**Hand-over after the visit: 8-inch long-range FPV quadcopter**

The customer builds FPV aircraft in small series and sells them through about thirty dealers. His pilots fly long, steady trips over open country and film as they go. He wants an 8-inch quadcopter, 350 mm between diagonal motors, 400 a year.

**It carries**
- a three-cell 21700 pack (11.1 V, 4.2 Ah, up to 300 g, XT60 connector) and a 100 g action camera, both on top: 400 g in all
- his digital video set, which also receives the controls: air unit 44 x 38 x 14.5 mm, 37 g, 7 W; camera 19 mm wide and 21 mm high, with two M2 threads 6 mm apart in each side; two antennas, 12 mm across and 15 mm long

**It must do**
- Dry mass at most 500 g.
- Electrical power 530 W at 11.1 V, in bursts.
- Thrust at least twice the take-off weight at 11.1 V.
- Hover for at least 15 minutes with the full load.
- No propeller in the middle 90 degrees of the flight camera's picture, at any tilt. Tilt is set on the ground, from level to at least 25 degrees up.
- With propellers off, it goes into a case of 400 x 300 x 80 mm inside.
- Propellers go on and off by hand, and cannot go on the wrong motor. Pilots also carry it through scrub with them on; a knocked blade should not break.
- Dealers do the repairs. A bent or broken arm must be changed with ordinary hex keys and no soldering.

**Conditions:** dry weather, -10 to 40 °C, take-off and landing on grass and gravel.

**Price:** dealers would pay about €480 without the video set, so we need a works cost near €300. Tooling has to pay for itself at 400 a year.

The designer's answer:

**What the load asks**

I take 0.43 kg dry plus 0.4 kg of load, so 0.83 kg, or 8.14 N, at take-off. Twice that is 16.3 N, or 4.1 N a rotor. Four discs of 212 mm have 0.14 m² between them, so an ideal hover takes 8.14 x √(8.14 / (2 x 1.225 x 0.14)) = 40 W. At an assumed 35 % from pack to air, that is about 115 W, and the air unit adds 7 W. The pack holds 46 Wh; using 80 % of it gives about 18 minutes. The margin over 15 is thin enough to decide two things: two blades, since a third adds drag in hover for thrust I don't need, and no mass spent without cause.

**Keeping the propellers out of the picture**

A square layout on 350 mm puts the front motors 124 mm to each side. Seen from a lens at the nose, the discs then leave only about 70 degrees clear. I move the front motors out to 152 mm and pull the rear ones in to 112 mm. The diagonal stays 350 mm, the clear view grows to a little over 100 degrees, and the rear discs still pass 11 mm apart.

Folding arms would pack smaller, but each hinge adds mass and play at the most loaded place. With propellers off, rigid arms give about 340 x 266 x 64 mm, which goes into the case. So the arms are fixed.

**Arms that a dealer can change**

The arms are 9 mm wide and 5 mm thick. At 10,600 rpm I estimate 7.0 N a rotor. On the rear arm, up to 163 mm from the motor to the root, that is 1.1 N m on a section modulus of 37.5 mm³, or 30 MPa. Strength is no issue; stiffness is. In 7075-T6 the tip rises about 1.5 mm, and with 37 g at the tip the arm rings near 56 Hz. In phenolic laminate, at about 8 GPa, it would rise some 13 mm and wobble far slower, where the flight controller would have to fight it. Carbon plate would match the aluminium and save about 50 g over four arms, but it costs more. The cost target decides for aluminium, and the mass limit allows it.

All holes go straight through, so one milled front arm and one rear arm serve both sides, turned over for the left.

The arm roots lie between a nose plate below and a tail plate above, both 2.5 mm phenolic laminate at about half the density of aluminium. Each root takes two M3 screws, one into a press nut and one into a standoff. A stack screw also crosses it, but in an open slot, so the arm slides out once its own two screws are out and that one is slack. The motor comes off by three M2 screws from below, and its wires lie on top of the arm under ties. Nothing is unsoldered.

**Rotors**

Each rotor is sized for a peak of 0.09 N m at 10,600 rpm. A gearbox would add mass and wear, so the motor drives directly: an outrunner with a 20 x 8 mm stator. Wound for 1,000 rpm a volt, it would reach only about 9,300 rpm at 11.1 V and draw 8 A, or 350 W for all four. So it is wound for 1,200, with a sixth fewer turns of thicker wire. That gives 7.96 mN m an ampere, so the peak needs 11.3 A, and some 0.7 A more for the motor's own losses, which makes up the 12 A rating. It also needs 8.8 V of back-EMF, 1.7 V across 0.14 ohm and 0.3 V for the way from the pack: 10.8 V, which a pack at 11.1 V gives. There I expect 7.0 N. A fresh pack would drive some 15 A through each motor, so the flight controller, which reads the pack's volts and amperes, cuts the throttle at 533 W.

The shaft runs in two 3 x 7 x 3 mm bearings, and an E-clip under the lower one keeps it there against the thrust. The bell itself is held on the shaft by a press fit alone. If that slips when hot, a turning propeller flies off and the aircraft falls. With H7/u6 the shaft is at least 0.008 mm thicker than its bore. Roughness pressed flat takes perhaps 0.003 mm of that, and in a bell at 100 °C the aluminium outgrows the steel by 3 x 13e-6 x 80 = 0.003 mm. The last 0.002 mm still grips with about 20 MPa on 40 mm², which at a friction of 0.1 holds 80 N against 7.0 N of thrust. Roughness and heat are guesses, so a hot bell must pass a pull test before anyone flies. The steel flux ring is pressed on an aluminium cap with at least 0.018 mm of interference. From 20 to -10 °C the cap shrinks 22.4 x 11e-6 x 30 = 0.007 mm more than the ring, so the ring stays tight.

**Propellers on and off by hand**

A nut needs a spanner, and gets lost in grass. I use a twist lock: three lugs on the hub go down through notches in a plate on the bell, turn 56 degrees and rise into seats under a 6.8 N spring. The motor shaft runs up through the reamed hub and centres it, so the lugs carry thrust, torque and the spring's push, but no tilting. The two hands differ. Anticlockwise lugs reach 6.5 mm from the axis, and the clockwise notches only 6.25. Clockwise lugs span 30 degrees, and the anticlockwise notches 26.

Each blade hangs on its own rivet, 9 mm from the axis, and swings more than 90 degrees either way when knocked. At 10,600 rpm a blade of about 3.1 g with its centre near 48 mm pulls with roughly 180 N, which straightens it. The rivet is held at both ends, in the hub and in a bar above, so neither nylon part takes the whole pull. The hub takes the larger share, about 95 N on 2.4 x 1.2 mm, or 33 MPa, a third of what damp PA6-GF30 bears. The rivet bends with 155 N mm on 1.36 mm³, or about 115 MPa, against a yield of some 210.

At 1,600 blades of each hand a year, I expect moulds to pay. Blades, hubs, bars and lock plates are moulded in PA6-GF30. The blade's edge thins to 0.3 mm only over the last 2 mm, so that the melt fills it.

**The bay**

The air unit sets the bay height: 3 mm of pressed foam, 14.5 mm of case and a 2.5 mm cradle frame make 20 mm. The boards fit in the same height. One speed controller for all four motors sits under the flight controller on a 30.5 mm screw square; four separate ones on the arms would need longer supply leads and complicate an arm change. Both boards stand on silicone grommets, 4 mm apart. Dry weather lets me leave the sides open for air.

The camera sits between two laminate cheeks, pressed into the nose plate by tabs and keyed under the top plate. One screw a side is the pivot; the other runs in an arc slot that ends the travel at 0 and 30 degrees. At full thrust the 8 g camera turns on its pivot with at most about 0.001 N m, which the four clamped screws hold by friction.

Bumper, cradle and antenna mount are printed in PA12, because I doubt that 400 a year of each would pay for three more moulds. The mount's sleeves and cups are slit, so that they grip standoffs and antennas by springing.

**Wires**

Three phase wires run along each arm in a flat braid. Two 14 AWG leads rise through the front window of the top plate to the XT60 plug, with a 470 µF capacitor across the board's battery pads. An eight-wire harness joins the boards, and a six-wire one feeds the air unit and brings back the control signal.

**Order of assembly**

Press nuts, arms, plates and standoffs come first, then motors, boards, camera, antenna mount, air unit and cradle. The top plate closes the bay with eight screws, and the propellers go on last. Service follows the same way back, except that an arm comes out without opening the bay.

**Check**

- Dry mass: met. With aluminium arms the parts add up to about 430 g, under 500 g; the first one goes on the scale.
- 400 g on top: the strength is there. At full thrust the load presses with 0.4 x 28 / 0.83 = 13.5 N, which midway between posts makes 13.5 x 63 / 4 / 16 = 13 MPa in the top plate, against some 100. Room isn't shown: the pad is 25 x 93 mm, and the pack and a camera mount must still be laid out on it. The straps are the pilot's own, and the balance with pack and camera is to be tested.
- 530 W: not shown yet. With the winding of 1,200 rpm a volt each motor should draw 12 A at 11.1 V, and 4 x 12 x 11.1 = 533 W, but the propeller's torque is an estimate. One rotor must be measured, and the winding matched to it. The path is sized for the same 48 A, with a 60 A plug, and the flight controller's limit keeps a fresh pack to 533 W. The speed controller has no heat sink, so how long it holds a burst is to be tested.
- Thrust: 4 x 7.0 = 28 N at 11.1 V, about 3.4 times the weight, to be tested. At 9 V I expect about 9,000 rpm and 20 N, still over twice.
- Hover: about 18 minutes, to be tested, also at -10 °C, where the pack gives less. If it falls short, carbon arms are the reserve.
- Picture: met, a little over 100 degrees clear at any tilt. A wider lens setting will show blade tips.
- Tilt: met, 0 to 30 degrees.
- Case: met, at about 340 x 266 x 64 mm.
- Propellers by hand and on the right motor: met. Knocked blades fold in their own plane only, so whether they survive scrub is to be tested; a broken one means a new propeller, since the rivets are set.
- Arm change: met, with hex keys, a cutter for the old cable ties and new ones.
- Temperature: the ring's press fit holds at -10 °C; the shaft's fit in a hot bell and the boards at 40 °C are to be tested.
- Grass and gravel: not met in taller grass, since under load the blades sweep about 24 mm above the ground. Feet aren't in the model yet; the case leaves 16 mm of height for them.
- Cost: not costed. Aluminium arms, one pattern for left and right, one speed controller and printed small parts serve it. Parts, labour and moulds for seven nylon pieces must be priced before release.

Weak spots still open: the PA12 bumper guards the nose but hardly cushions it, and needs a softer material. Under a pack the aircraft leans back 1.5 degrees onto the rear motor screws, which the feet must keep off the gravel. There is no fuse, because a blown one would drop the aircraft; the plug is the only isolator. Whether the customer will take the fire risk of a short has to be asked.

design.py (build123d, millimetres) builds the pieces and their assembly, and ends with product, the parts list, where each made piece names the folder of its shop programs. Its other words: bodies: what moves as one, the first standing still; joins: how the copies of a body hold; joints: a tree, each at 0 in the pose drawn; holds_by: the pair that keeps a setting, or hand, or load; flexible: thin and springy; stops: copies that meet at the end of a range; cables: drawn only; order: each copy with the way it comes from, and how far; show: about six seconds of the product at work; set: formed after fitting; yearly: how many are made in a year; spec: the ratings, loads, sizes and flows of such a product; drives: what moves each axis; tools: tool points with their payload; balances: it walks, flies, swims or balances; tolerances: datums, sizes and fits that matter, by piece. Part 1 of 2:

FILE: design.py
"""8-inch long-range FPV quadcopter on a 350 mm deadcat frame."""

import math

from build123d import *


# Levels
PLATE, ARM_THICK, BAY = 2.5, 5, 20
NOSE_Z = 3  # the frame stands on the heads of its arm screws, and under a pack leans 1.5 degrees back onto the rear motor screws
ARM_Z = NOSE_Z + PLATE
MOTOR_Z = TAIL_Z = ARM_Z + ARM_THICK
DECK_Z = TAIL_Z + PLATE
TOP_Z = DECK_Z + BAY
PAD_Z, PAD_THICK = TOP_Z + PLATE, 1.5

# Plan: the right-hand one of each pair
FRONT_MOTOR, FRONT_SWEEP = (152, -115), -16.3
REAR_MOTOR, REAR_SWEEP = (112, 115), 52
NOSE_POST, FRONT_POST, REAR_POST, TAIL_POST = (15, -116.5), (9.75, -78.5), (18.25, -15.5), (9.5, 46)
FRONT_NUT = (18.25, -66)
REAR_NUT = (5, -24)
STACK, STACK_Y = 30.5, -43.5  # standard 30.5 mm stack square
FRONT_STACK, REAR_STACK = (STACK / 2, STACK_Y - STACK / 2), (STACK / 2, STACK_Y + STACK / 2)
M3_HOLE, M2_HOLE, NUT_SEAT = 3.2, 2.2, 4.2
TOP_HOLE, TOP_SINK = 3.4, 6.8  # ISO 10642 M3
POST_D, POST_THREAD, POST_CHAMFER = 5, 8, 0.3
CORNER = 1.2  # inside radius at tight corners of the plates and cheeks

# Arms
ARM_WIDTH, ARM_TIP = 9, 17.8
MOTOR_PCD, CLIP_HOLE = 18, 8
MOTOR_PAD = [(-13.5, ARM_WIDTH / 2, 6), (-7, 11.2, 4), (-2.5, 11.2, 4), (ARM_TIP, 1.8, 2)]
TIP_WINDOW = [(11.6, -2.9, 1.05), (16.4, 0, 1.05), (11.6, 2.9, 1.05)]
FRONT_ROOT = [(13.5, -83, 3), (0.05, -83, 1), (0.05, -70, 2), (13, -53.5, 2), (19.3, -53.5, 3), (19.3, -60.5, 3), (22.7, -64, 3)]
REAR_ROOT = [(22.7, -19, 3), (19.3, -22.5, 3), (19.3, -34, 2), (0.05, -34, 1), (0.05, -17, 3)]
FRONT_NECK, REAR_NECK = (-138, -133.5), (-148.5, -163)  # where the two edges of an arm leave its root
SLEEVE_START, SLEEVE_WIDTH, SLEEVE_HIGH, SLEEVE_WALL = -10, 7.6, 3.2, 0.4  # the braid begins under the bell
FRONT_SLEEVE, REAR_SLEEVE = 122, 131
FRONT_TIES, REAR_TIES = (-19, -78, -130), (-22.5, -83, -139.5)
TIE_WIDTH, TIE_THICK, TIE_HEAD = 2, 0.8, 3.8
WIRE_TIE_AT, WIRE_TIE_LOOP = (-22.4, -20, 18.5), (1.8, 4.6)  # round the left rear motor's wires

# Plates: right halves, as (x, y, corner radius)
TOP_OUTLINE = [(0, -116.5, 12), (8.5, -118.5, 5), (10.3, -124.5, 2), (16, -123.5, 5), (19.3, -119, 5), (19.3, -113.5, 4), (14.7, -110.5, 3), (15, -88, 20),
               (15.8, -77, 4), (13.2, -71.5, 4), (13.2, -22.5, 2), (22.4, -18.5, 3), (22.4, -12.3, 3), (17.3, -9, 3), (16.5, -4, 4), (12.8, 1, 5),
               (11.2, 33.5, 4), (15.6, 40.5, 3), (12.6, 50.3, 3), (6.2, 51.8, 1), (5.2, 47.5, 2), (0, 45, 2)]
LEAD_WINDOW = [(0, -110, 0), (5.3, -110, 1.5), (5.3, -87.3, 2), (0, -85, 5)]
TAIL_WINDOW = [(0, -3, 4), (6, 0, 1.5), (4.9, 20, 20), (3.6, 26.5, 2), (0, 27.5, 5)]
DECK_WINDOW = [(2.3, -27, CORNER), (7.9, -24, CORNER), (7.9, -8.8, CORNER), (2.8, -10.5, CORNER)]
DECK_WINDOW_PITCH = 23.2
VENT_X, VENT_Y, VENT_PITCH, VENT_SIZE, VENT_SLANT = 10.6, -95, 6, (3.4, 2.2), 25
SMA_Y, SMA_HOLE, SMA_TIE_X, SMA_TIE_SLOT = 37, 7.5, 6, (4.2, 2.2)
PAD_OUTLINE = [(0, -77, 0), (4.5, -77, 2), (12.3, -72.3, 1.5), (12.3, -2, 10), (11, 16, 1), (5.3, 16, 1), (6.2, -2, 1.5), (0, -5.5, 3)]
NOSE_FRONT = [(0, -128.3, 12), (6.3, -126.6, CORNER), (9.7, -130.4, 1), (14.6, -126.2, 8), (18, -119.5, 12), (18, -112, 6)]
NOSE_OUTLINE = NOSE_FRONT + [(16.3, -106, 10), (16.6, -86, 8), (19.5, -78, 6), (22.7, -69, 4), (22.7, -64, 3), (19.3, -60.5, 3), (19.3, -22.5, 3),
                             (22.7, -19, 3), (22.7, -9, 4), (15, -2, 4), (5, -12, 4), (0, -12, 0)]
NOSE_WINDOWS = [[(0, -121, 0), (6, -121, 2), (6, -107, 2), (0, -107, 0)], [(0, -102, 0), (10, -102, 2), (10, -88, 2), (0, -88, 0)]]
BELLY_WINDOW = [(0, -52, 0), (9, -52, 3), (9, -37, 3), (0, -37, 0)]
TAIL_OUTLINE = [(0, -83, 0), (13.5, -83, 3), (19.5, -78, 2), (22.7, -69, 4), (22.7, -64, 3), (19.3, -60.5, 3), (19.3, -55.5, 3), (17.5, -52, 3), (17.5, -35, 3),
                (19.3, -31.5, 3), (19.3, -22.5, 3), (22.7, -19, 3), (22.7, -10, 4), (17, -3, 4), (17, 36, 4), (13.5, 41, 4), (14, 50.5, 3.5), (0, 50.5, 0)]
BAY_WINDOW, BAY_WINDOW_Y = (18, 14), (3, 23)

# Camera and cheeks
CAMERA_WIDTH, CAMERA_HIGH, CAMERA_DEEP, CAMERA_FACE = 19, 21, 17, 4  # 19 mm micro camera bay; the face lies ahead of the pivot
LENS_D, LENS_LENGTH, COLLAR_LENGTH = 13, 10, 4
LENS_THREAD, CAMERA_THREAD_DEEP, WASHER = 12, 4.5, 0.5  # M12 x 0.5 lens mount
CAMERA_PIVOT = (0, -121.5, 20.5)
TILT, TILT_RANGE, TILT_ARM = 3, 30, 6
CHEEK_OUTLINE = [(-102, ARM_Z, 1), (-127.5, ARM_Z, 1), (-132, 12, 4), (-132, 21, 8), (-123, TOP_Z, 2), (-102, TOP_Z, 1)]
CHEEK_WINDOW = [(-106, 11, 2), (-115, 11, 2), (-115, 28.5, 2), (-106, 28.5, 2)]
TAB_Y, TAB_LENGTH, TAB_HIGH, TAB_PRESS = (-108, -121.5), 5, 2.2, 0.04  # two tabs of each cheek are pressed into the nose plate
KEY_Y, KEY_LENGTH, KEY_HIGH, KEY_PLAY = -112, 4, 1, 0.15  # a third stands in a blind pocket under the top plate
DOG_BONE, DOG_BONE_INSET = 0.55, 0.35  # corner reliefs for a 1 mm bit
CHEEK_X = (CAMERA_WIDTH + PLATE) / 2
BUMPER_WALL, BUMPER_HIGH, BUMPER_BACK, BUMPER_PLAY, BUMPER_RAMP = 1.2, 5.7, -111.5, 0.3, 1.2
BUMPER_SEAT, BUMPER_SEAT_D = 1.7, 6.2

# Motor, from the top of the arm
FOOT_HIGH, FOOT_WIDTH, BASE_HUB, STATOR_SEAT, TUBE_D, TUBE_TOP = 3, 4.6, 12, 10.6, 9, 13.1
TUBE_FLAT = 4.2  # from the axis; it turns the stator's lead-out toward the arm
BEARING_D, BEARING_WIDE, BEARING_INNER, BASE_BORE = 7, 3, 4.3, 6.2  # 683ZZ
BEARING_SEAT = BEARING_D - 0.01  # N7
SLOTS, POLES = 12, 14
STATOR_D, STATOR_Z, STATOR_HIGH, YOKE_D, TOOTH, SHOE, SLOT_GAP = 20, 4.5, 8, 11.6, 1.6, 0.8, 1.4
COIL_WIDTH, COIL_FROM, COIL_TO, COIL_OVER, LEAD_OUT = 3, 6.1, 9, 1, 8.5
AIR_GAP, MAGNET_THICK, MAGNET_ARC = 0.2, 1, 20
RING_BORE = STATOR_D + 2 * (AIR_GAP + MAGNET_THICK)
BELL_D, RING_Z, RING_TOP = 24, 4, 14
CAP_RECESS, CAP_CEILING, CAP_TOP, CAP_CHAMFER, BOSS_D, BOSS_TOP = 20.6, 13.9, 16, 0.9, 5.8, 18.8
MAGNET_TOP, COMB_HIGH, COMB_ARC = STATOR_Z + STATOR_HIGH, 1.2, MAGNET_ARC + 0.5  # each magnet stands in a gap of the cap's comb
CAP_Z = MAGNET_TOP - COMB_HIGH
REGISTER_D, REGISTER_HIGH, REGISTER_PLAY = 20.2, 0.4, 0.06  # the step that centres the lock plate
SHAFT_D, SHAFT_END, SHIM, CLIP_GROOVE, CLIP_THICK, CLIP_D = 3, -2, 0.3, 2.3, 0.6, 6  # DIN 6799 2.3
PRESS, RING_PRESS, GLUE_GAP, BREAK, LEAD_IN, CLIP_PLAY = 0.024, 0.06, 0.02, 0.2, 0.3, 0.05  # presses on the diameter, at their tightest; the shaft in the cap, H7/u6, takes the thrust
JOURNAL, PILOT_D = SHAFT_D - 0.005, SHAFT_D - 0.03  # g5 in the bearings; a sliding fit in the hub's reamed bore
COLLAR_D, WAVE_BORE, WAVE_FITTED = 4.6, 3.2, 0.4  # the wave washer under the shaft's collar presses in any gap of 0.15 to 0.7
COLLAR_Z = TUBE_TOP + WAVE_FITTED
AIR_R, AIR_WIDTH, AIR_ARC = 8.7, 1.5, 24

# Twist lock and hub
LOCK_D, LOCK_FLANGE, LOCK_CROWN, LOCK_HIGH, LOCK_BORE, LOCK_PCD = 21.9, 1, 15.2, 3.1, 10, 15.6
LOCK_SEAT, LOCK_TWIST, LOCK_ROOF, LOCK_DETENT, ROOT_FILLET = 31, 56, 2.1, 0.8, 0.3  # the teeth that take the braking torque are 2 and 3 long
LUG_PLAY, LUG_TURN, SEAT_TURN = 0.25, 2, 3  # radial; degrees to each side in the notch; degrees in the seat
LUG = {1: (6.5, 22), -1: (6, 30)}  # reach and arc by the hand of rotation: neither hub enters the other's plate
LUG_HIGH, LUG_FIRST, SKIRT_D, SKIRT_BORE = 1, 90, 9.6, 7.8
HUB_Z, HUB_D, HUB_THICK, HUB_POST, HUB_GAP = 20.2, 17, 1.8, 7, 3.6
PIVOT, ROOT_WIDTH, BAR_THICK, BLADE_PLAY = 9, 8.4, 2.4, 0.15
BLADE_Z, BAR_Z = HUB_Z + HUB_THICK + BLADE_PLAY, HUB_Z + HUB_THICK + HUB_GAP
SHAFT_TOP = BAR_Z + BAR_THICK  # the shaft runs up through the hub and ends flush between the two rivet heads
RIVET_D, RIVET_HEAD, RIVET_HEAD_HIGH, RIVET_PLAY = 2.4, 3.2, 0.6, 0.15
RIVET_TAIL, RIVET_BORE, RIVET_SET, RIVET_SET_HIGH = 1.6, 1.1, 2.4, 0.25  # the hollow tail
BURR_BORE, BURR_D, BURR_THICK, BURR_RECESS, BURR_DEEP = 1.7, 4, 0.3, 4.3, 0.6  # ISO 7089 M1.6 washer
RIVET_Z = HUB_Z + BURR_DEEP
SPRING_D, SPRING_WIRE, SPRING_FREE, SPRING_COILS, SPRING_GROOVE = 7.4, 0.6, 8.5, 2, 0.5  # 6.8 N as fitted, 8.8 N with the hub pushed down
SPRING_SEAT = SPRING_D - 2 * SPRING_WIRE + 0.2  # the end coil clings to it when the propeller is off
SPRING_FITTED = HUB_Z + SPRING_GROOVE - CAP_TOP

# Blade for a 212 mm disc: station, leading edge (y, z), trailing edge (y, z), thickness
BLADE = [(3, (3.5, 1.9), (-3.5, 1.4), 2), (7.5, (4.4, 2.2), (-4.5, 0.8), 2.1), (12.5, (5.4, 2.7), (-6.6, -1), 2.1), (18, (6.9, 3.5), (-9.6, -3.2), 2),
         (24, (8.6, 4.2), (-12.1, -4.6), 1.9), (30, (9.6, 4.5), (-12.5, -4.6), 1.8), (54, (6.9, 3.9), (-11.4, -1.4), 1.5), (78, (4.1, 3.6), (-10.2, 1), 1.2),
         (83, (2.4, 3.5), (-10.1, 1.4), 1.1), (89, (-1.3, 3.2), (-10.2, 1.8), 1.1), (97, (-7.1, 2.6), (-10.9, 2.1), 1)]
PANELS = (BLADE[:6], BLADE[5:8], BLADE[7:])  # shank, straight taper, raked tip
CAMBER, TONGUE, SHANK, FOIL_STEPS = 0.035, 11.5, 15, 20
TRAILING_EDGE, EDGE_WALL, EDGE_TAPER = 0.3, 0.95, 2  # the section closes to a thin edge only over its last 2 mm, so that the melt fills it

# Rotors: place, arm direction, hand (1: anticlockwise from above), hub angle, the two blades' folds
ROTORS = {"front right": (FRONT_MOTOR, FRONT_SWEEP, 1, 90, (-25.6, -21)),
          "front left": ((-FRONT_MOTOR[0], FRONT_MOTOR[1]), 180 - FRONT_SWEEP, -1, 110, (-6, 0.3)),
          "rear right": (REAR_MOTOR, REAR_SWEEP, -1, 120.5, (19.8, 17.5)),
          "rear left": ((-REAR_MOTOR[0], REAR_MOTOR[1]), 180 - REAR_SWEEP, 1, 118, (-77.4, -80.4))}
FOLD_LAG, FOLD_LEAD = 102, 121  # backward a blade meets the hub's disc, forward its post

# Stack
NUT_HIGH, BOARD, BOARD_HOLE, GROMMET_D, GROMMET_LIP = 1.5, 1.6, 4, 5.6, 2
STACK_SCREW = 28
GROMMET_HIGH = BOARD + 2 * GROMMET_LIP
ESC_Z = DECK_Z + NUT_HIGH + GROMMET_LIP
FC_Z = ESC_Z + GROMMET_HIGH
ESC_SIZE, FC_SIZE, BOARD_CORNER, ESC_TAB = (40, 38), (37, 37), 3, (20, 6)
PHASE_X, PHASE_PITCH = 18.2, 4
BATTERY_PAD, CAPACITOR_PAD = (6, -21.5), (1.75, -22.5)
ESC_SOCKET_X, VIDEO_SOCKET_X, RADIO_PAD, RADIO_PAD_PITCH = -5, 6, (16.7, 9), 2
BATTERY_HOLE, CAPACITOR_HOLE, PHASE_HOLE, RADIO_HOLE, SOCKET_SETBACK = 2.6, 0.8, 1.3, 0.8, 3.3
CAPACITOR_D, CAPACITOR_LENGTH, CAPACITOR_LEAD, CAPACITOR_AT = 8, 16, 0.6, (1.5, -73, 20)
LEAD_TIE_RISE, LEAD_TIE_DROP, LEAD_TIE_POST, LEAD_TIE_HEAD = 11, 7.5, 4.4, (-6, 9.5)
PLUG_SIZE, PLUG_PINS, PLUG_AT = (15.8, 8, 15.6), 7.2, (30.7, -128.8, 47)  # XT60
LEAD_D, CUP_D, CUP_LENGTH, SHRINK_LENGTH, SHRINK_WALL = 3.2, 4.2, 3, 14, 0.3  # 14 AWG leads, the plug's solder cups, their shrink sleeves

# Air unit, cradle and antennas
UNIT_SIZE, UNIT_Y = (38, 44, 14.5), 13
FOAM, FOAM_SQUEEZE = 4, 1  # the cradle presses the air unit into its pad
UNIT_Z = DECK_Z + FOAM - FOAM_SQUEEZE
FOAM_OUTLINE = [(-16, -20, 3), (16, -20, 3), (16, 20, 3), (-16, 20, 3)]
FOAM_WINDOWS = [[(-9, side * 4, 3), (9, side * 4, 3), (9, side * 16, 3), (-9, side * 16, 3)] for side in (1, -1)]
SOCKET_X, SOCKET_Z, SOCKET_D = 12.5, 21, 2.4  # MMCX
CRADLE_WALL, CRADLE_PLAY, CRADLE_RAIL, CRADLE_LEG, CRADLE_DROP = 1.4, 0.3, 3.6, 6, 14
PRINT_PLAY = 0.4
EYE_D, EYE_BORE, FRONT_EYE_HIGH = 8.2, POST_D + PRINT_PLAY, 6
WHISKER_AT, WHISKER_D, WHISKER_BORE, WHISKER_HIGH = (18, 43.5), 5, 2, 8  # sockets for the antenna tubes of an optional second receiver; they stay empty
GRIP, GRIP_SLIT, GRIP_WAY = 0.09, 1, 45  # the mount's sleeves and cups are so much smaller than what they hold, and slit to spring where TPU would stretch
MAST_Y, MAST_SIZE, HEAD_D, BRIDGE, BRIDGE_Y = 49, (7.5, 11), 15.4, 8, 48
MAST_WAY, MOUTH, MOUTH_Z = (4.4, 8.2), (8, 11), 20
ANTENNA_D, ANTENNA_LENGTH, ANTENNA_PROUD = 12, 15, 4.5
CUP_RELIEF = 4  # the cup grips only above this, where its slit lets it spring
MASTS = [(24, 45, 50), (19, 0, 39.5)]  # height of the root, slope, length to the antenna's end

UP = (Align.CENTER, Align.CENTER, Align.MIN)


def pair(*points):
    """Each point and its twin on the left."""
    return [(side * x, y) for x, y in points for side in (1, -1)]


def both(half):
    """A whole outline from its right half, which starts and ends on the centre line."""
    whole = half + [(-x, y, r) for x, y, r in reversed(half) if x]
    return [(x, y, r) for x, y, r in whole if x or r]


def rounded(corners):
    """A face inside straight edges with a radius at each corner."""
    arcs = []
    for before, (x, y, r), after in zip(corners[-1:] + corners[:-1], corners, corners[1:] + corners[:1]):
        corner = Vector(x, y)
        a, b = (Vector(*before[:2]) - corner).normalized(), (Vector(*after[:2]) - corner).normalized()
        half = math.acos(a.dot(b)) / 2
        reach = r / math.tan(half)
        arcs.append((corner + a * reach, corner + (a + b).normalized() * (r / math.sin(half) - r), corner + b * reach))
    edges = []
    for arc, following in zip(arcs, arcs[1:] + arcs[:1]):
        if (arc[0] - arc[2]).length > 1e-6:
            edges.append(Edge.make_three_point_arc(*arc))
        edges.append(Edge.make_line(arc[2], following[0]))
    face = Face(Wire(edges))
    return face if face.normal_at().Z > 0 else -face


def polar(r, degrees):
    return r * math.cos(math.radians(degrees)), r * math.sin(math.radians(degrees))


def sector(inner, outer, start, end):
    """A face between two radii and two angles."""
    a, b = ([Vector(polar(r, t)) for t in (start, (start + end) / 2, end)] for r in (inner, outer))
    face = Face(Wire([Edge.make_line(a[0], b[0]), Edge.make_three_point_arc(*b), Edge.make_line(b[2], a[2]), Edge.make_three_point_arc(*a[::-1])]))
    return face if face.normal_at().Z > 0 else -face


def turned(profile):
    """A solid of revolution about z from (radius, z) corners."""
    return Solid.revolve(Face(Wire.make_polygon([(r, 0, z) for r, z in profile])), 360, Axis.Z)


# Frame

def arm(motor, sweep, root, neck, screws, stack):
    """An arm along x, with the motor's axis at the origin; turned over, it serves on the left."""
    def along(x, y, *radius):
        v = (Vector(x, y) - Vector(motor)).rotate(Axis.Z, -sweep)
        return (v.X, v.Y, *radius)

    with BuildPart() as part:
        with BuildSketch():
            add(rounded([*MOTOR_PAD, *[(x, -y, r) for x, y, r in reversed(MOTOR_PAD)], (neck[0], -ARM_WIDTH / 2, 5),
                         *[along(*corner) for corner in root], (neck[1], ARM_WIDTH / 2, 3)]))
            add(rounded(TIP_WINDOW), mode=Mode.SUBTRACT)
            # With its two screws out, the arm slides off the slackened stack screw by this slot
            with Locations(Vector(along(*stack)) - Vector(ARM_WIDTH, 0)):
                SlotCenterToCenter(2 * ARM_WIDTH, M3_HOLE, mode=Mode.SUBTRACT)
        extrude(amount=ARM_THICK)
        with Locations(Plane.XY.offset(ARM_THICK)):
            Hole(CLIP_HOLE / 2)
            with PolarLocations(MOTOR_PCD / 2, 3):
                Hole(M2_HOLE / 2)
            with Locations(*[along(*screw) for screw in screws]):
                Hole(M3_HOLE / 2)
    return part.part


def make_front_arm():
    return arm(FRONT_MOTOR, FRONT_SWEEP, FRONT_ROOT, FRONT_NECK, (FRONT_POST, FRONT_NUT), FRONT_STACK)


def make_rear_arm():
    return arm(REAR_MOTOR, REAR_SWEEP, REAR_ROOT, REAR_NECK, (REAR_POST, REAR_NUT), REAR_STACK)


def tab_slots(length, width, ys):
    """Square-ended slots for the tabs of both cheeks, with dog-bone corners."""
    with BuildSketch(mode=Mode.PRIVATE) as slots, Locations(*pair(*[(CHEEK_X, y) for y in ys])):
        Rectangle(width, length)
        with GridLocations(width - 2 * DOG_BONE_INSET, length - 2 * DOG_BONE_INSET, 2, 2):
            Circle(DOG_BONE)
    return slots.sketch


def make_nose_plate():
    with BuildPart() as part:
        with BuildSketch():
            add(rounded(both(NOSE_OUTLINE)))
            for window in (*NOSE_WINDOWS, BELLY_WINDOW):
                add(rounded(both(window)), mode=Mode.SUBTRACT)
            add(tab_slots(TAB_LENGTH, PLATE, TAB_Y), mode=Mode.SUBTRACT)
        extrude(amount=PLATE)
        with Locations(*pair(NOSE_POST, FRONT_POST, REAR_POST, FRONT_NUT, REAR_NUT, FRONT_STACK, REAR_STACK)):
            Hole(M3_HOLE / 2)
    return part.part


def make_tail_plate():
    with BuildPart() as part:
        with BuildSketch():
            add(rounded(both(TAIL_OUTLINE)))
            add(rounded(both(BELLY_WINDOW)), mode=Mode.SUBTRACT)
            with Locations(*[(0, y) for y in BAY_WINDOW_Y]):
                RectangleRounded(*BAY_WINDOW, 3, mode=Mode.SUBTRACT)
        extrude(amount=PLATE)
        with Locations(*pair(FRONT_POST, REAR_POST, TAIL_POST)):
            Hole(M3_HOLE / 2)
        with Locations(*pair(FRONT_NUT, REAR_NUT, FRONT_STACK, REAR_STACK)):
            Hole(NUT_SEAT / 2)
    return part.part


def deck_windows():
    """Three pairs of windows, alike in the top plate and in its pad."""
    return [[(side * x, y - row * DECK_WINDOW_PITCH, r) for x, y, r in DECK_WINDOW] for side in (1, -1) for row in range(3)]


def make_top_plate():
    with BuildPart() as part:
        with BuildSketch():
            add(rounded(both(TOP_OUTLINE)))
            add([rounded(window) for window in (both(LEAD_WINDOW), both(TAIL_WINDOW), *deck_windows())], mode=Mode.SUBTRACT)
            for side in (1, -1):
                with Locations(*[(side * VENT_X, VENT_Y - k * VENT_PITCH) for k in range(3)]):
                    SlotOverall(*VENT_SIZE, rotation=-side * VENT_SLANT, mode=Mode.SUBTRACT)
            with Locations(*pair((SMA_TIE_X, SMA_Y))):
                SlotOverall(*SMA_TIE_SLOT, rotation=90, mode=Mode.SUBTRACT)
        extrude(amount=PLATE)
        with Locations(Plane.XY.offset(PLATE)):
            with Locations((0, SMA_Y)):
                Hole(SMA_HOLE / 2)
            with Locations(*pair(NOSE_POST, FRONT_POST, REAR_POST, TAIL_POST)):
                CounterSinkHole(TOP_HOLE / 2, TOP_SINK / 2, counter_sink_angle=90)
        with BuildSketch():
            add(tab_slots(KEY_LENGTH + KEY_PLAY, PLATE + KEY_PLAY, [KEY_Y]))
        extrude(amount=KEY_HIGH + KEY_PLAY, mode=Mode.SUBTRACT)
    return part.part


def make_battery_pad():
    with BuildPart() as part:
        with BuildSketch():
            add(rounded(both(PAD_OUTLINE)))
            add([rounded(window) for window in deck_windows()], mode=Mode.SUBTRACT)
        extrude(amount=PAD_THICK)
    return part.part


def make_camera_cheek():
    """Drawn flat: its x is the frame's y, and its y the frame's z."""
    with BuildPart() as part:
        with BuildSketch():
            add(rounded(CHEEK_OUTLINE))
            add(rounded(CHEEK_WINDOW), mode=Mode.SUBTRACT)
            for places, length, high in (([(y, ARM_Z) for y in TAB_Y], TAB_LENGTH + TAB_PRESS, TAB_HIGH), ([(KEY_Y, TOP_Z)], KEY_LENGTH, KEY_HIGH)):
                with Locations(*places):
                    RectangleRounded(length, 2 * high, LEAD_IN)
                    with GridLocations(length + 2 * CORNER, 0, 2, 1):
                        Circle(CORNER, mode=Mode.SUBTRACT)
            # The lower camera screw runs in this slot, whose ends limit the tilt
            with Locations(CAMERA_PIVOT[1:]):
                SlotArc(Edge.make_circle(TILT_ARM, start_angle=270 - TILT_RANGE, end_angle=270), M2_HOLE, mode=Mode.SUBTRACT)
        extrude(amount=PLATE)
        with Locations(CAMERA_PIVOT[1:]):
            Hole(M2_HOLE / 2)
    return part.part


def standoff(length):
    """Drilled through, and tapped M3 from both ends."""
    r, c = POST_D / 2, POST_CHAMFER
    with BuildPart() as part:
        add(turned([(1.5, 0), (r - c, 0), (r, c), (r, length - c), (r - c, length), (1.5, length),
                    (1.5, length - POST_THREAD), (1.25, length - POST_THREAD), (1.25, POST_THREAD), (1.5, POST_THREAD)]))
    return part.part


def make_short_standoff():
    return standoff(BAY)


def make_long_standoff():
    return standoff(TOP_Z - ARM_Z)


# Printed pieces

def make_bumper():
    """A tray under the nose plate, held by the two front lower screws."""
    nose = rounded(both(NOSE_FRONT[:-1] + [(NOSE_FRONT[-1][0], BUMPER_BACK + 10, 0)]))
    with BuildPart() as part:
        with BuildSketch():
            add(nose)
            offset(amount=BUMPER_WALL + BUMPER_PLAY)
        extrude(amount=BUMPER_HIGH)
        chamfer(part.edges().group_by(Axis.Z)[0], BUMPER_RAMP)
        with BuildSketch(Plane.XY.offset(NOSE_Z)):
            add(nose)
            offset(amount=BUMPER_PLAY)
        extrude(amount=BUMPER_HIGH, mode=Mode.SUBTRACT)
        split(bisect_by=Plane.XZ.offset(-BUMPER_BACK))
        with Locations(Plane.XY.rotated((0, 180, 0))), Locations(*pair(NOSE_POST)):
            CounterBoreHole(TOP_HOLE / 2, BUMPER_SEAT_D / 2, BUMPER_SEAT)
    return part.part


def make_cradle():
    """A frame on four standoffs that holds the air unit down; its top is at z = 0."""
    thick = TOP_Z - UNIT_Z - UNIT_SIZE[2]
    room = (UNIT_SIZE[0] + 2 * CRADLE_PLAY, UNIT_SIZE[1] + 2 * CRADLE_PLAY)
    x, front, back = room[0] / 2 + CRADLE_WALL, UNIT_Y - room[1] / 2 - CRADLE_WALL, UNIT_Y + room[1] / 2 + CRADLE_WALL
    window = (2 * (x - CRADLE_RAIL), (back - front - 3 * CRADLE_RAIL) / 2)
    with BuildPart() as part:
        with BuildSketch(), Locations((0, UNIT_Y)):
            RectangleRounded(2 * x, back - front, 1)
        extrude(amount=-CRADLE_DROP)
        # Four corner legs stay of the skirt, so that air reaches the case
        with Locations((0, UNIT_Y, -thick - CRADLE_DROP)):
            for size in (room, (2 * (x - CRADLE_LEG), 2 * room[1]), (2 * room[0], back - front - 2 * CRADLE_LEG)):
                Box(*size, CRADLE_DROP, align=UP, mode=Mode.SUBTRACT)
        with BuildSketch():
            for side in (1, -1):
                add(rounded([(side * u, v, 0) for u, v in ((x, back - 1), (TAIL_POST[0] + 3, TAIL_POST[1] + 2), TAIL_POST, (x - 2 * CRADLE_RAIL + 1, back - 1))]))
            with Locations(*pair(TAIL_POST)):
                Circle(EYE_D / 2)
        extrude(amount=-thick)
        with BuildSketch(), Locations(*pair(REAR_POST)):
            Circle(EYE_D / 2)
            Rectangle(EYE_BORE - 1, front + 1 - REAR_POST[1], align=(Align.CENTER, Align.MIN))
        extrude(amount=-FRONT_EYE_HIGH)
        with BuildSketch(), Locations(*pair(WHISKER_AT)):
            Circle(WHISKER_D / 2)
        extrude(amount=-WHISKER_HIGH)
        with BuildSketch(), Locations((0, UNIT_Y)), GridLocations(0, window[1] + CRADLE_RAIL, 1, 2):
            RectangleRounded(*window, 2)
        extrude(amount=-thick, mode=Mode.SUBTRACT)
        with Locations(*pair(REAR_POST, TAIL_POST)):
            Hole(EYE_BORE / 2)
        with Locations(*pair(WHISKER_AT)):
            Hole(WHISKER_BORE / 2)
    return part.part


def mast_plane(height, slope):
    """The root of a mast, with z along it."""
    return Plane((0, MAST_Y, height), x_dir=(1, 0, 0), z_dir=(0, *polar(1, slope)))


def make_antenna_mount():
    """Two sleeves that grip the tail standoffs between tail plate and cradle, and two masts with a cup that grips an antenna each."""
    high = UNIT_Z + UNIT_SIZE[2] - DECK_Z
    with BuildPart() as part:
        with BuildSketch(Plane.XY.offset(DECK_Z)):
            with Locations(*pair(TAIL_POST)):
                Circle(EYE_D / 2)
            with Locations((0, BRIDGE_Y)):
                RectangleRounded(2 * TAIL_POST[0] - 2, BRIDGE, 2)
        extrude(amount=high)
        for height, slope, length in MASTS:
            plane, floor, rim = mast_plane(height, slope), length - ANTENNA_LENGTH, length - ANTENNA_PROUD
            with BuildSketch(plane):
                RectangleRounded(*MAST_SIZE, 1.5)
            extrude(amount=floor)
            add(plane * turned([(0, floor - 4.5), (MAST_SIZE[0] / 2 - 0.5, floor - 4.5), (HEAD_D / 2, floor + 0.5), (HEAD_D / 2, rim - 2), (ANTENNA_D / 2 + 1, rim), (0, rim)]))
        # Each antenna is threaded in with its plug on, and both leads leave by a flared mouth
        for height, slope, length in MASTS:
            with BuildSketch(mast_plane(height, slope).offset(-BRIDGE / 2)):
                RectangleRounded(*MAST_WAY, 0.8)
            extrude(amount=length, mode=Mode.SUBTRACT)
            with Locations(mast_plane(height, slope).offset(length - ANTENNA_LENGTH)):
                Cylinder((ANTENNA_D - GRIP) / 2, ANTENNA_LENGTH, align=UP, mode=Mode.SUBTRACT)
                Cylinder((ANTENNA_D + PRINT_PLAY) / 2, CUP_RELIEF, align=UP, mode=Mode.SUBTRACT)
                Box(GRIP_SLIT, HEAD_D, ANTENNA_LENGTH, align=(Align.CENTER, Align.MIN, Align.MIN), mode=Mode.SUBTRACT)
            with Locations(mast_plane(height, slope).offset(length - ANTENNA_PROUD)):
                CounterSinkHole((ANTENNA_D - 1) / 2, ANTENNA_D / 2 + LEAD_IN, 1, 90)
        with BuildSketch(Plane.XZ.offset(BRIDGE / 2 - BRIDGE_Y)), Locations((0, MOUTH_Z)):
            RectangleRounded(*MOUTH, 3)
        extrude(amount=-2, taper=30, mode=Mode.SUBTRACT)
        with Locations(Plane.XY.offset(DECK_Z).rotated((0, 180, 0))), Locations(*pair(TAIL_POST)):
            CounterSinkHole((POST_D - GRIP) / 2, POST_D / 2 + LEAD_IN, counter_sink_angle=90)
        for side in (1, -1):
            with Locations(Location((side * TAIL_POST[0], TAIL_POST[1], DECK_Z), (0, 0, -side * GRIP_WAY))):
                Box(GRIP_SLIT, EYE_D, high, align=(Align.CENTER, Align.MIN, Align.MIN), mode=Mode.SUBTRACT)
    return part.part


def make_unit_pad():
    with BuildPart() as part:
        with BuildSketch():
            add(rounded(FOAM_OUTLINE))
            add([rounded(window) for window in FOAM_WINDOWS], mode=Mode.SUBTRACT)
        extrude(amount=FOAM)
    return part.part


# Motor

def make_motor_base():
    with BuildPart() as part:
        with BuildSketch() as foot:
            Circle(BASE_HUB / 2)
            with PolarLocations(MOTOR_PCD / 4, 3):
                SlotCenterToCenter(MOTOR_PCD / 2, FOOT_WIDTH)
            fillet([v for v in foot.vertices() if abs(math.hypot(v.X, v.Y) - BASE_HUB / 2) < 1e-3], 2.5)
        extrude(amount=FOOT_HIGH)
        Cylinder(STATOR_SEAT / 2, STATOR_Z, align=UP)
        Cylinder(TUBE_D / 2, TUBE_TOP, align=UP)
        chamfer(part.edges().sort_by(Axis.Z)[-1], BREAK)
        with Locations((-TUBE_FLAT, 0, STATOR_Z)):
            Box(TUBE_D, TUBE_D, TUBE_TOP, align=(Align.MAX, Align.CENTER, Align.MIN), mode=Mode.SUBTRACT)
        seat, bore, c = BEARING_SEAT / 2, BASE_BORE / 2, BREAK
        add(turned([(0, 0), (seat + c, 0), (seat, c), (seat, BEARING_WIDE), (bore, BEARING_WIDE), (bore, TUBE_TOP - BEARING_WIDE), (seat, TUBE_TOP - BEARING_WIDE),
                    (seat, TUBE_TOP - c), (seat + c, TUBE_TOP), (0, TUBE_TOP)]), mode=Mode.SUBTRACT)
        with PolarLocations(MOTOR_PCD / 2, 3):
            Hole(1)  # M2
    return part.part


def make_stator_core():
    with BuildPart() as part:
        with BuildSketch():
            Circle(STATOR_D / 2)
            Circle(STATOR_D / 2 - SHOE, mode=Mode.SUBTRACT)
            with PolarLocations(STATOR_D / 2, SLOTS, start_angle=180 / SLOTS):
                Rectangle(4 * SHOE, SLOT_GAP, mode=Mode.SUBTRACT)
            with PolarLocations((STATOR_D - SHOE) / 4, SLOTS):
                Rectangle((STATOR_D - SHOE) / 2, TOOTH)
            Circle(YOKE_D / 2)
            Circle(TUBE_D / 2 + GLUE_GAP, mode=Mode.SUBTRACT)
            with Locations((-TUBE_FLAT - 2 * GLUE_GAP, 0)):
                Rectangle(TUBE_D / 2 - TUBE_FLAT, TUBE_D / 2, align=(Align.MAX, Align.CENTER))
        extrude(amount=STATOR_HIGH)
    return part.part


def make_stator_winding():
    """Twelve coils, the wires that link them, and the lead-out of the three phases."""
    with BuildPart() as part:
        for k in range(SLOTS):
            with BuildSketch(Plane.YZ.rotated((0, 0, k * 360 / SLOTS)).offset(COIL_FROM)), Locations((0, STATOR_HIGH / 2)):
                RectangleRounded(COIL_WIDTH, STATOR_HIGH + 2 * COIL_OVER, 1)
                Rectangle(TOOTH, STATOR_HIGH, mode=Mode.SUBTRACT)
        extrude(amount=COIL_TO - COIL_FROM)
        with BuildSketch(Plane.XY.offset(-0.1)):
            Circle(COIL_FROM + 0.7)
            Circle(COIL_FROM - 0.4, mode=Mode.SUBTRACT)
        extrude(amount=-0.7)
        with Locations((-LEAD_OUT, 0, -COIL_OVER / 2)):
            Box(2, 5.6, 3.2, align=(Align.MIN, Align.CENTER, Align.MAX))
    return part.part


def make_flux_ring():
    inner, outer, high, c = RING_BORE / 2, BELL_D / 2, RING_TOP - RING_Z, BREAK
    with BuildPart() as part:
        add(turned([(inner, 0), (outer - c, 0), (outer, c), (outer, high - c), (outer - c, high), (inner, high)]))
    return part.part


def make_magnet():
    with BuildPart() as part:
        with BuildSketch():
            add(sector(RING_BORE / 2 - MAGNET_THICK, RING_BORE / 2 - GLUE_GAP, -MAGNET_ARC / 2, MAGNET_ARC / 2))
        extrude(amount=STATOR_HIGH)
    return part.part


def air_slots():
    """Three cooling slots between the lock plate's screws."""
    with BuildSketch(mode=Mode.PRIVATE) as slots:
        for k in range(3):
            SlotArc(Edge.make_circle(AIR_R, start_angle=60 + 120 * k - AIR_ARC / 2, end_angle=60 + 120 * k + AIR_ARC / 2), AIR_WIDTH)
    return slots.sketch


def make_bell_cap():
    """The finished bell is balanced with putty between its magnets"""
    spigot, rim, bore, register, step, c = (RING_BORE + RING_PRESS) / 2, BELL_D / 2, SHAFT_D / 2, REGISTER_D / 2, CAP_TOP - REGISTER_HIGH, BREAK
    with BuildPart() as part:
        add(turned([(bore, CAP_CEILING + LEAD_IN), (bore + LEAD_IN, CAP_CEILING), (CAP_RECESS / 2, CAP_CEILING), (CAP_RECESS / 2, CAP_Z), (spigot - c, CAP_Z), (spigot, CAP_Z + c),
                    (spigot, RING_TOP), (rim, RING_TOP), (rim, step - CAP_CHAMFER), (rim - CAP_CHAMFER, step), (register, step), (register, CAP_TOP - c / 2), (register - c / 2, CAP_TOP),
                    (SPRING_SEAT / 2, CAP_TOP), (SPRING_SEAT / 2, CAP_TOP + SPRING_WIRE), (BOSS_D / 2, CAP_TOP + 2 * SPRING_WIRE), (BOSS_D / 2, BOSS_TOP - 2 * c),
                    (BOSS_D / 2 - 2 * c, BOSS_TOP), (bore, BOSS_TOP)]))
        with BuildSketch(Plane.XY.offset(CAP_Z)), PolarLocations(0, POLES):
            add(sector(STATOR_D / 2, rim, -COMB_ARC / 2, COMB_ARC / 2))
        extrude(amount=COMB_HIGH, mode=Mode.SUBTRACT)
        with BuildSketch(Plane.XY.offset(CAP_TOP)):
            add(air_slots())
        extrude(amount=CAP_CEILING - CAP_TOP, mode=Mode.SUBTRACT)
        with Locations((0, 0, CAP_TOP)), PolarLocations(LOCK_PCD / 2, 3):
            Hole(0.8)  # M1.6
    return part.part


def make_motor_shaft():
    """Pressed into the cap up to its collar; its top centres the propeller. It slides in the bearings, so that the bell comes off once the clip is out."""
    journal, tight, pilot, groove, c = JOURNAL / 2, (SHAFT_D + PRESS) / 2, PILOT_D / 2, -SHIM - CLIP_THICK, BREAK
    with BuildPart() as part:
        add(turned([(0, SHAFT_END), (journal - c, SHAFT_END), (journal, SHAFT_END + c), (journal, groove), (CLIP_GROOVE / 2, groove), (CLIP_GROOVE / 2, CLIP_PLAY - SHIM),
                    (journal, CLIP_PLAY - SHIM), (journal, COLLAR_Z), (COLLAR_D / 2, COLLAR_Z), (COLLAR_D / 2, CAP_CEILING), (tight, CAP_CEILING), (tight, BOSS_TOP - LEAD_IN),
                    (pilot, BOSS_TOP), (pilot, SHAFT_TOP - LEAD_IN), (pilot - LEAD_IN, SHAFT_TOP), (0, SHAFT_TOP)]))
    return part.part


def ring(bore, outside, high):
    with BuildPart() as part:
        Cylinder(outside / 2, high, align=UP)
        Hole(bore / 2)
    return part.part


def make_bearing_inner():
    return ring(SHAFT_D, BEARING_INNER, BEARING_WIDE)


def make_bearing_outer():
    """With its balls and shields."""
    with BuildPart() as part:
        Cylinder(BEARING_D / 2, BEARING_WIDE, align=UP)
        Hole(BEARING_INNER / 2 + 0.03)
        with Locations((0, 0, 0), (0, 0, BEARING_WIDE)):
            Cylinder(BEARING_D / 2 - 0.6, 0.6, mode=Mode.SUBTRACT)
    return part.part


def make_shim():
    return ring(SHAFT_D + 0.05, BEARING_INNER, SHIM)


def make_wave_washer():
    """It lifts the bell, as the thrust does, until the clip bears on the lower bearing."""
    return ring(WAVE_BORE, COLLAR_D, WAVE_FITTED)


def make_clip():
    with BuildPart() as part:
        with BuildSketch():
            Circle(CLIP_D / 2)
            Circle(CLIP_GROOVE / 2, mode=Mode.SUBTRACT)
            Polygon((0, -0.95), (CLIP_D, -2), (CLIP_D, 2), (0, 0.95), align=None, mode=Mode.SUBTRACT)
        extrude(amount=CLIP_THICK)
    return part.part


# Propeller

def lock_way(hand):
    """The room for the hub: a bore, and for each lug a notch, a channel under the roof, and a seat behind a detent."""
    reach, arc = LUG[hand][0] + LUG_PLAY, LUG[hand][1] / 2
    with BuildPart() as way:
        Cylinder(LOCK_BORE / 2, LOCK_HIGH, align=UP)
        for start, end, high in ((LOCK_TWIST - arc - LUG_TURN, LOCK_TWIST + arc + LUG_TURN, LOCK_HIGH), (0, LOCK_TWIST, LOCK_ROOF - LOCK_DETENT),
                                 (-arc, arc + SEAT_TURN, LOCK_ROOF)):
            with BuildSketch(), PolarLocations(0, 3):
                add(sector(1, reach, hand * (LOCK_SEAT + start), hand * (LOCK_SEAT + end)))
            extrude(amount=high)
    return way.part


def lock_plate(hand):
    with BuildPart() as part:
        with BuildSketch():
            Circle(LOCK_D / 2)
            add(air_slots(), mode=Mode.SUBTRACT)
        extrude(amount=LOCK_FLANGE)
        with BuildSketch():
            Circle(LOCK_CROWN / 2)
            with PolarLocations(LOCK_PCD / 2, 3):
                Circle(1.8, mode=Mode.SUBTRACT)
        extrude(amount=LOCK_HIGH)
        fillet([e for e in part.edges().filter_by(GeomType.CIRCLE).filter_by_position(Axis.Z, LOCK_FLANGE, LOCK_FLANGE) if abs(e.radius - LOCK_CROWN / 2) < 1e-3], ROOT_FILLET)
        with BuildSketch():
            Circle(LOCK_D / 2)
            Circle((REGISTER_D + REGISTER_PLAY) / 2, mode=Mode.SUBTRACT)
        extrude(amount=0.05 - REGISTER_HIGH)
        with PolarLocations(LOCK_PCD / 2, 3):
            Hole(0.9)
        add(lock_way(hand), mode=Mode.SUBTRACT)
    return part.part


def make_lock_plate_ccw():
    return lock_plate(1)


def make_lock_plate_cw():
    return lock_plate(-1)


def hub_seats():
    """What is sunk into the hub's underside: the spring's groove, the bore's lead-in and a recess for each rivet's washer."""
    with BuildPart() as seats:
        Cylinder(SKIRT_BORE / 2, SPRING_GROOVE, align=UP)
        Hole(BOSS_D / 2)
        Cone(SHAFT_D / 2 + LEAD_IN, SHAFT_D / 2 - LEAD_IN, 2 * LEAD_IN, align=UP)
        with GridLocations(2 * PIVOT, 0, 2, 1):
            Cylinder(BURR_RECESS / 2, BURR_DEEP, align=UP)
    return seats.part


def hub(hand):
    """Its underside is at z = 0. The reamed bore centres it on the shaft and takes the tilting moments; the lugs take thrust and torque."""
    reach, arc = LUG[hand]
    foot = CAP_TOP + LOCK_ROOF - LUG_HIGH - HUB_Z
    with BuildPart() as part:
        with BuildSketch() as plan:
            Circle(HUB_D / 2)
            SlotCenterToCenter(2 * PIVOT, ROOT_WIDTH)
            fillet([v for v in plan.vertices() if abs(math.hypot(v.X, v.Y) - HUB_D / 2) < 1e-3], 3)
        extrude(amount=HUB_THICK)
        with Locations((0, 0, HUB_THICK)):
            Cone(HUB_POST / 2, HUB_POST / 2 - 0.1, HUB_GAP, align=UP)
        with BuildSketch(Plane.XY.offset(foot)), PolarLocations(0, 3, start_angle=LUG_FIRST):
            add(sector(SKIRT_BORE / 2 + 0.5, reach, -arc / 2, arc / 2))
        extrude(amount=LUG_HIGH)
        with BuildSketch():
            Circle(SKIRT_D / 2)
            Circle(SKIRT_BORE / 2, mode=Mode.SUBTRACT)
        extrude(amount=foot)
        fillet([e for e in part.edges().filter_by(GeomType.CIRCLE).filter_by_position(Axis.Z, 0, 0) if abs(e.radius - SKIRT_D / 2) < 1e-3], ROOT_FILLET)
        add(hub_seats(), mode=Mode.SUBTRACT)
        Hole(SHAFT_D / 2)
        with GridLocations(2 * PIVOT, 0, 2, 1):
            Hole((RIVET_D + RIVET_PLAY) / 2)
    return part.part


def make_hub_ccw():
    return hub(1)


def make_hub_cw():
    return hub(-1)


def make_hub_bar():
    with BuildPart() as part:
        with BuildSketch():
            SlotCenterToCenter(2 * PIVOT, ROOT_WIDTH)
        extrude(amount=BAR_THICK)
        fillet(part.edges().group_by(Axis.Z)[-1], 0.5)
        Hole(M3_HOLE / 2)
        with Locations((0, 0, BAR_THICK)), GridLocations(2 * PIVOT, 0, 2, 1):
            CounterBoreHole((RIVET_D + RIVET_PLAY) / 2, (RIVET_HEAD + RIVET_PLAY) / 2, RIVET_HEAD_HIGH)
    return part.part


def rivet_profile():
    """From the tail's root up to the head, and down the axis to the floor of the tail's bore; the shoulder, which bears on the washer, is at z = 0."""
    top = SHAFT_TOP - RIVET_Z
    return [(RIVET_TAIL / 2, 0), (RIVET_D / 2, 0), (RIVET_D / 2, top - RIVET_HEAD_HIGH), (RIVET_HEAD / 2, top - RIVET_HEAD_HIGH), (RIVET_HEAD / 2, top), (0, top),
            (0, 0.2), (RIVET_BORE / 2, 0)]


def make_rivet():
    """Semi-tubular: its tail is rolled over a steel washer with about 0.5 kN, which the shoulder takes, and none of it the nylon."""
    end = -BURR_THICK - RIVET_SET_HIGH
    with BuildPart() as part:
        add(turned([(RIVET_BORE / 2, end), (RIVET_SET / 2, end), (RIVET_SET / 2, -BURR_THICK), (RIVET_TAIL / 2, -BURR_THICK), *rivet_profile()]))
    return part.part


def make_rivet_washer():
    return ring(BURR_BORE, BURR_D, BURR_THICK)


def make_lock_spring():
    return ring(SPRING_D - 2 * SPRING_WIRE, SPRING_D, SPRING_FITTED)


def camber_point(row, hand, u, lift=0):
    """A point over the camber line of a station, u from the leading edge (0) to the trailing edge (1)."""
    x, (y0, z0), (y1, z1), _ = row
    return Vector(x, hand * (y0 + (y1 - y0) * u), z0 + (z1 - z0) * u + 4 * CAMBER * (y0 - y1) * u * (1 - u) + lift)


def aerofoil(row, hand):
    """The shank, beside the root's tongue, keeps a full wall at its trailing edge."""
    points, chord, edge = [], math.dist(row[1], row[2]), TRAILING_EDGE if row[0] > SHANK else EDGE_WALL
    for k in range(-FOIL_STEPS, FOIL_STEPS + 1):
        u = 1 - math.cos(k * math.pi / 2 / FOIL_STEPS)
        closing = (EDGE_WALL - edge) * max(1 - (1 - u) * chord / EDGE_TAPER, 0) ** 2
        thick = 2.6 * (row[3] - 0.8 * EDGE_WALL) * math.sqrt(u) * (1 - u) + EDGE_WALL * u ** 0.15 - closing
        points.append(camber_point(row, hand, u, math.copysign(thick / 2, k)))
    return Wire([Edge.make_spline(points, parameters=list(range(len(points)))), Edge.make_line(points[-1], points[0])])


def blade(hand):
    """Along x from its pivot, the root's underside at z = 0. Blades are paired by mass."""
    r = ROOT_WIDTH / 2
    with BuildPart() as part:
        with BuildSketch():
            with BuildLine():
                ThreePointArc((0, r), (-r, 0), (0, -r))
                Line((0, -r), (r, -r))
                EllipticalCenterArc((r, 0), TONGUE - r, r, start_angle=-90, arc_size=180)
                Line((r, r), (0, r))
            make_face()
        extrude(amount=HUB_GAP - 2 * BLADE_PLAY)
        add([Solid.make_loft([aerofoil(row, hand) for row in panel]) for panel in PANELS])
        Hole(RIVET_D / 2 + 0.1)
    return part.part


def make_blade_ccw():
    return blade(1)


def make_blade_cw():
    return blade(-1)

# Boards, bare, about the middle of the stack

def make_speed_controller():
    with BuildPart() as part:
        with BuildSketch():
            x, y, tab = ESC_SIZE[0] / 2, ESC_SIZE[1] / 2, ESC_TAB[0] / 2
            add(rounded(both([(tab, -y - ESC_TAB[1], 2), (tab, -y, 1), (x, -y, BOARD_CORNER), (x, y, BOARD_CORNER)])))
        extrude(amount=BOARD)
        with GridLocations(STACK, STACK, 2, 2):
            Hole(BOARD_HOLE / 2)
        with Locations(*pair(BATTERY_PAD)):
            Hole(BATTERY_HOLE / 2)
        with Locations(*pair(CAPACITOR_PAD)):
            Hole(CAPACITOR_HOLE / 2)
        with GridLocations(2 * PHASE_X, PHASE_PITCH, 2, 6):
            Hole(PHASE_HOLE / 2)
    return part.part


def make_flight_controller():
    with BuildPart() as part:
        with BuildSketch():
            RectangleRounded(*FC_SIZE, BOARD_CORNER)
        extrude(amount=BOARD)
        with GridLocations(STACK, STACK, 2, 2):
            Hole(BOARD_HOLE / 2)
        with Locations((RADIO_PAD[0], 0)), GridLocations(0, RADIO_PAD_PITCH, 1, 10):
            Hole(RADIO_HOLE / 2)
    return part.part


# Bought units

def make_grommet():
    r, neck = GROMMET_D / 2, BOARD_HOLE / 2
    with BuildPart() as part:
        add(turned([(1.5, 0), (r - 0.5, 0), (r, 0.5), (r, GROMMET_LIP), (neck, GROMMET_LIP), (neck, GROMMET_LIP + BOARD), (r, GROMMET_LIP + BOARD),
                    (r, GROMMET_HIGH - 0.5), (r - 0.5, GROMMET_HIGH), (1.5, GROMMET_HIGH)]))
    return part.part


def make_camera():
    """About its pivot, looking along -y."""
    face = Plane.XZ.offset(CAMERA_FACE)
    with BuildPart() as part:
        with BuildSketch(face):
            RectangleRounded(CAMERA_WIDTH, CAMERA_HIGH, 1.5)
        extrude(amount=-CAMERA_DEEP)
        with BuildSketch(Plane.YZ), Locations(*[(CAMERA_DEEP - CAMERA_FACE, side * CAMERA_HIGH / 2) for side in (1, -1)]):
            Rectangle(5, 5, rotation=45)
        extrude(amount=CAMERA_WIDTH, both=True, mode=Mode.SUBTRACT)
        with Locations(face):
            Cylinder(LENS_D / 2, COLLAR_LENGTH, align=UP)
            Cone(LENS_D / 2 + 0.8, LENS_D / 2, 0.8, align=UP)
            Cylinder(LENS_THREAD / 2, COLLAR_LENGTH, align=UP, mode=Mode.SUBTRACT)
            with GridLocations(CAMERA_WIDTH - 4.4, CAMERA_HIGH - 4.4, 2, 2):
                Hole(1.3, 1.2)
                # The heads of the case's four screws, with their cross recesses
                with Locations((0, 0, -1.2)):
                    Cylinder(1.05, 0.8, align=UP)
                for turn in (45, -45):
                    Box(1.4, 0.35, 1.8, rotation=(0, 0, turn), mode=Mode.SUBTRACT)
        for side in (1, -1):
            with Locations(Plane.YZ.offset(side * CAMERA_WIDTH / 2)), Locations((0, 0), (0, -TILT_ARM)):
                Cylinder(1, 2 * CAMERA_THREAD_DEEP, mode=Mode.SUBTRACT)  # M2
    return part.part


def make_lens():
    r, long = LENS_D / 2, LENS_LENGTH - COLLAR_LENGTH
    with BuildPart() as part:
        add(turned([(0, 1 - COLLAR_LENGTH), (LENS_THREAD / 2, 1 - COLLAR_LENGTH), (LENS_THREAD / 2, 0), (r, 0), (r, 2), (r - 0.3, 2), (r - 0.3, 2.6), (r, 2.6),
                    (r, long - 0.4), (r - 0.4, long), (3.6, long), (2.4, long - 1), (1.4, long - 0.5), (0, long - 0.3)]))
    return part.part


def make_air_unit():
    with BuildPart() as part:
        Box(*UNIT_SIZE, align=UP)
        fillet(part.edges().filter_by(Axis.Y), 1.5)
        with Locations((0, 0, UNIT_SIZE[2])), GridLocations(7, 0, 2, 1):
            Box(0.8, UNIT_SIZE[1], 0.8, mode=Mode.SUBTRACT)
        with Locations(Plane.XZ.offset(-UNIT_SIZE[1] / 2)), Locations(*pair((SOCKET_X, SOCKET_Z - UNIT_Z))):
            Cylinder(SOCKET_D / 2, 2 * 3, mode=Mode.SUBTRACT)
    return part.part


def make_antenna_plug():
    with BuildPart() as part:
        Box(3.6, 3.6, 4.6, align=UP)
        Cylinder(SOCKET_D / 2, 2 * 2.8)
    return part.part


def make_antenna():
    with BuildPart() as part:
        Cylinder(ANTENNA_D / 2, ANTENNA_LENGTH, align=UP)
        fillet(part.edges().sort_by(Axis.Z)[-1], 1.2)
    return part.part


def make_capacitor():
    """It lies ahead of the speed controller, with its leads bent down into the board."""
    r, reach, drop = CAPACITOR_D / 2, STACK_Y + CAPACITOR_PAD[1] - CAPACITOR_AT[1], CAPACITOR_AT[2] - ESC_Z + 0.5
    with BuildPart() as part:
        add(turned([(0, 0), (r - 0.5, 0), (r, 0.5), (r, 1.6), (r - 0.4, 2.2), (r, 2.8), (r, CAPACITOR_LENGTH - 0.5), (r - 0.5, CAPACITOR_LENGTH),
                    (r - 1.1, CAPACITOR_LENGTH), (r - 1.1, CAPACITOR_LENGTH - 0.2), (0, CAPACITOR_LENGTH - 0.2)]))
        # The vent scored in the can's end
        with Locations((0, 0, CAPACITOR_LENGTH)), PolarLocations(0, 2, angular_range=180):
            Box(r + 1, 0.3, 0.8, mode=Mode.SUBTRACT)
        for x in (CAPACITOR_PAD[0], -CAPACITOR_PAD[0]):
            with BuildLine() as lead:
                FilletPolyline((x, 0, 0), (x, 0, -1.5), (x - CAPACITOR_AT[0], 0, -reach), (x - CAPACITOR_AT[0], -drop, -reach), radius=1)
            with BuildSketch(), Locations((x, 0)):
                Circle(CAPACITOR_LEAD / 2)
            sweep(path=lead.wire())
    return part.part


def make_battery_plug():
    """XT60, male: along x from its back, the bevelled minus side down."""
    long, y, z = PLUG_SIZE[0], PLUG_SIZE[1] / 2, PLUG_SIZE[2] / 2
    with BuildPart() as part:
        with BuildSketch(Plane.YZ):
            add(rounded(both([(y - 2.4, -z, 0.5), (y, 1.6 - z, 0.5), (y, z, 0.6)])))
        extrude(amount=long)
        with BuildSketch(Plane.YZ.offset(long)):
            add(rounded(both([(y - 2.6, 0.9 - z, 0.3), (y - 0.9, 2.1 - z, 0.3), (y - 0.9, z - 0.9, 0.3)])))
            with GridLocations(0, PLUG_PINS, 1, 2):
                Circle(1.75, mode=Mode.SUBTRACT)
        extrude(amount=-8, mode=Mode.SUBTRACT)
        with Locations((4, 0, 0.8)), GridLocations(0, 2 * y, 1, 2):
            Box(5, 1, 10.5, mode=Mode.SUBTRACT)
        with BuildSketch(Plane.YZ), GridLocations(0, PLUG_PINS, 1, 2):
            Circle(CUP_D / 2)
        extrude(amount=-CUP_LENGTH)
    return part.part


def make_shrink_sleeve():
    """Shrunk over a solder cup and its lead."""
    inside = [(CUP_D / 2, 0), (CUP_D / 2, CUP_LENGTH), (LEAD_D / 2, CUP_LENGTH + 1.5), (LEAD_D / 2, SHRINK_LENGTH)]
    with BuildPart() as part:
        add(turned(inside + [(r + SHRINK_WALL, z) for r, z in reversed(inside)]))
    return part.part


def sleeve(length):
    """Flat braid, along -x."""
    with BuildPart() as part:
        with BuildSketch(Plane.YZ), Locations((0, SLEEVE_HIGH / 2)):
            SlotOverall(SLEEVE_WIDTH, SLEEVE_HIGH)
            SlotOverall(SLEEVE_WIDTH - 2 * SLEEVE_WALL, SLEEVE_HIGH - 2 * SLEEVE_WALL, mode=Mode.SUBTRACT)
        extrude(amount=-length)
    return part.part


def make_sleeve():
    return sleeve(FRONT_SLEEVE)


def make_long_sleeve():
    return sleeve(REAR_SLEEVE)


def make_tie():
    """Drawn tight round an arm and its sleeve, with the head toward +y."""
    y = ARM_WIDTH / 2
    inside = rounded(both([(y, -ARM_THICK, 0), (y, 0.2, 1), (SLEEVE_WIDTH / 2 - 0.35, SLEEVE_HIGH, 1.5)]))
    with BuildPart() as part:
        with BuildSketch(Plane.YZ):
            add(inside)
            offset(amount=TIE_THICK)
            add(inside, mode=Mode.SUBTRACT)
        extrude(amount=TIE_WIDTH / 2, both=True)
        with BuildSketch(Plane.XY.offset(-TIE_HEAD / 2)), Locations((0, y + TIE_HEAD / 2 + 0.2)):
            RectangleRounded(TIE_HEAD - 0.4, TIE_HEAD, 0.8)
        extrude(amount=TIE_HEAD - 0.6)
    return part.part


def make_lead_tie():
    """Drawn tight, on the slant, round a front standoff, both battery leads and the capacitor."""
    left, right = -FRONT_POST[0] - POST_D / 2, CAPACITOR_AT[0] + CAPACITOR_D / 2
    inside = rounded([(left, -LEAD_TIE_POST, 2.6), (right, -LEAD_TIE_DROP, 3.5), (right, LEAD_TIE_RISE, 2), (0, LEAD_TIE_RISE, 2), (left, LEAD_TIE_POST - 1, 3)])
    with BuildPart() as part:
        with BuildSketch():
            add(inside)
            offset(amount=TIE_THICK)
            with Locations(LEAD_TIE_HEAD):
                RectangleRounded(TIE_HEAD, TIE_HEAD - 0.6, 0.8, rotation=26)
            add(inside, mode=Mode.SUBTRACT)
        extrude(amount=TIE_WIDTH / 2, both=True)
    return part.part


def make_wire_tie():
    """Drawn tight round three phase wires that run along y, with the head toward -x."""
    wide, high = WIRE_TIE_LOOP
    with BuildPart() as part:
        with BuildSketch(Plane.XZ):
            SlotOverall(high + 2 * TIE_THICK, wide + 2 * TIE_THICK, rotation=90)
            with Locations((-wide / 2, 0)):
                RectangleRounded(TIE_HEAD - 1, TIE_HEAD - 0.6, 0.8, align=(Align.MAX, Align.CENTER))
            SlotOverall(high, wide, rotation=90, mode=Mode.SUBTRACT)
        extrude(amount=TIE_WIDTH / 2, both=True)
    return part.part


def screw(d, length, head, key):
    """Its head, given as (radius, z) corners from the shank outward, has a hexagon socket."""
    top = head[-1][1]
    with BuildPart() as part:
        add(turned([(0, -length), (0.38 * d, -length), (d / 2, 0.12 * d - length), *head, (0, top)]))
        with BuildSketch(Plane.XY.offset(top)):
            RegularPolygon(key / 2, 6, major_radius=False)
        extrude(amount=-0.4 * d, mode=Mode.SUBTRACT)
    return part.part
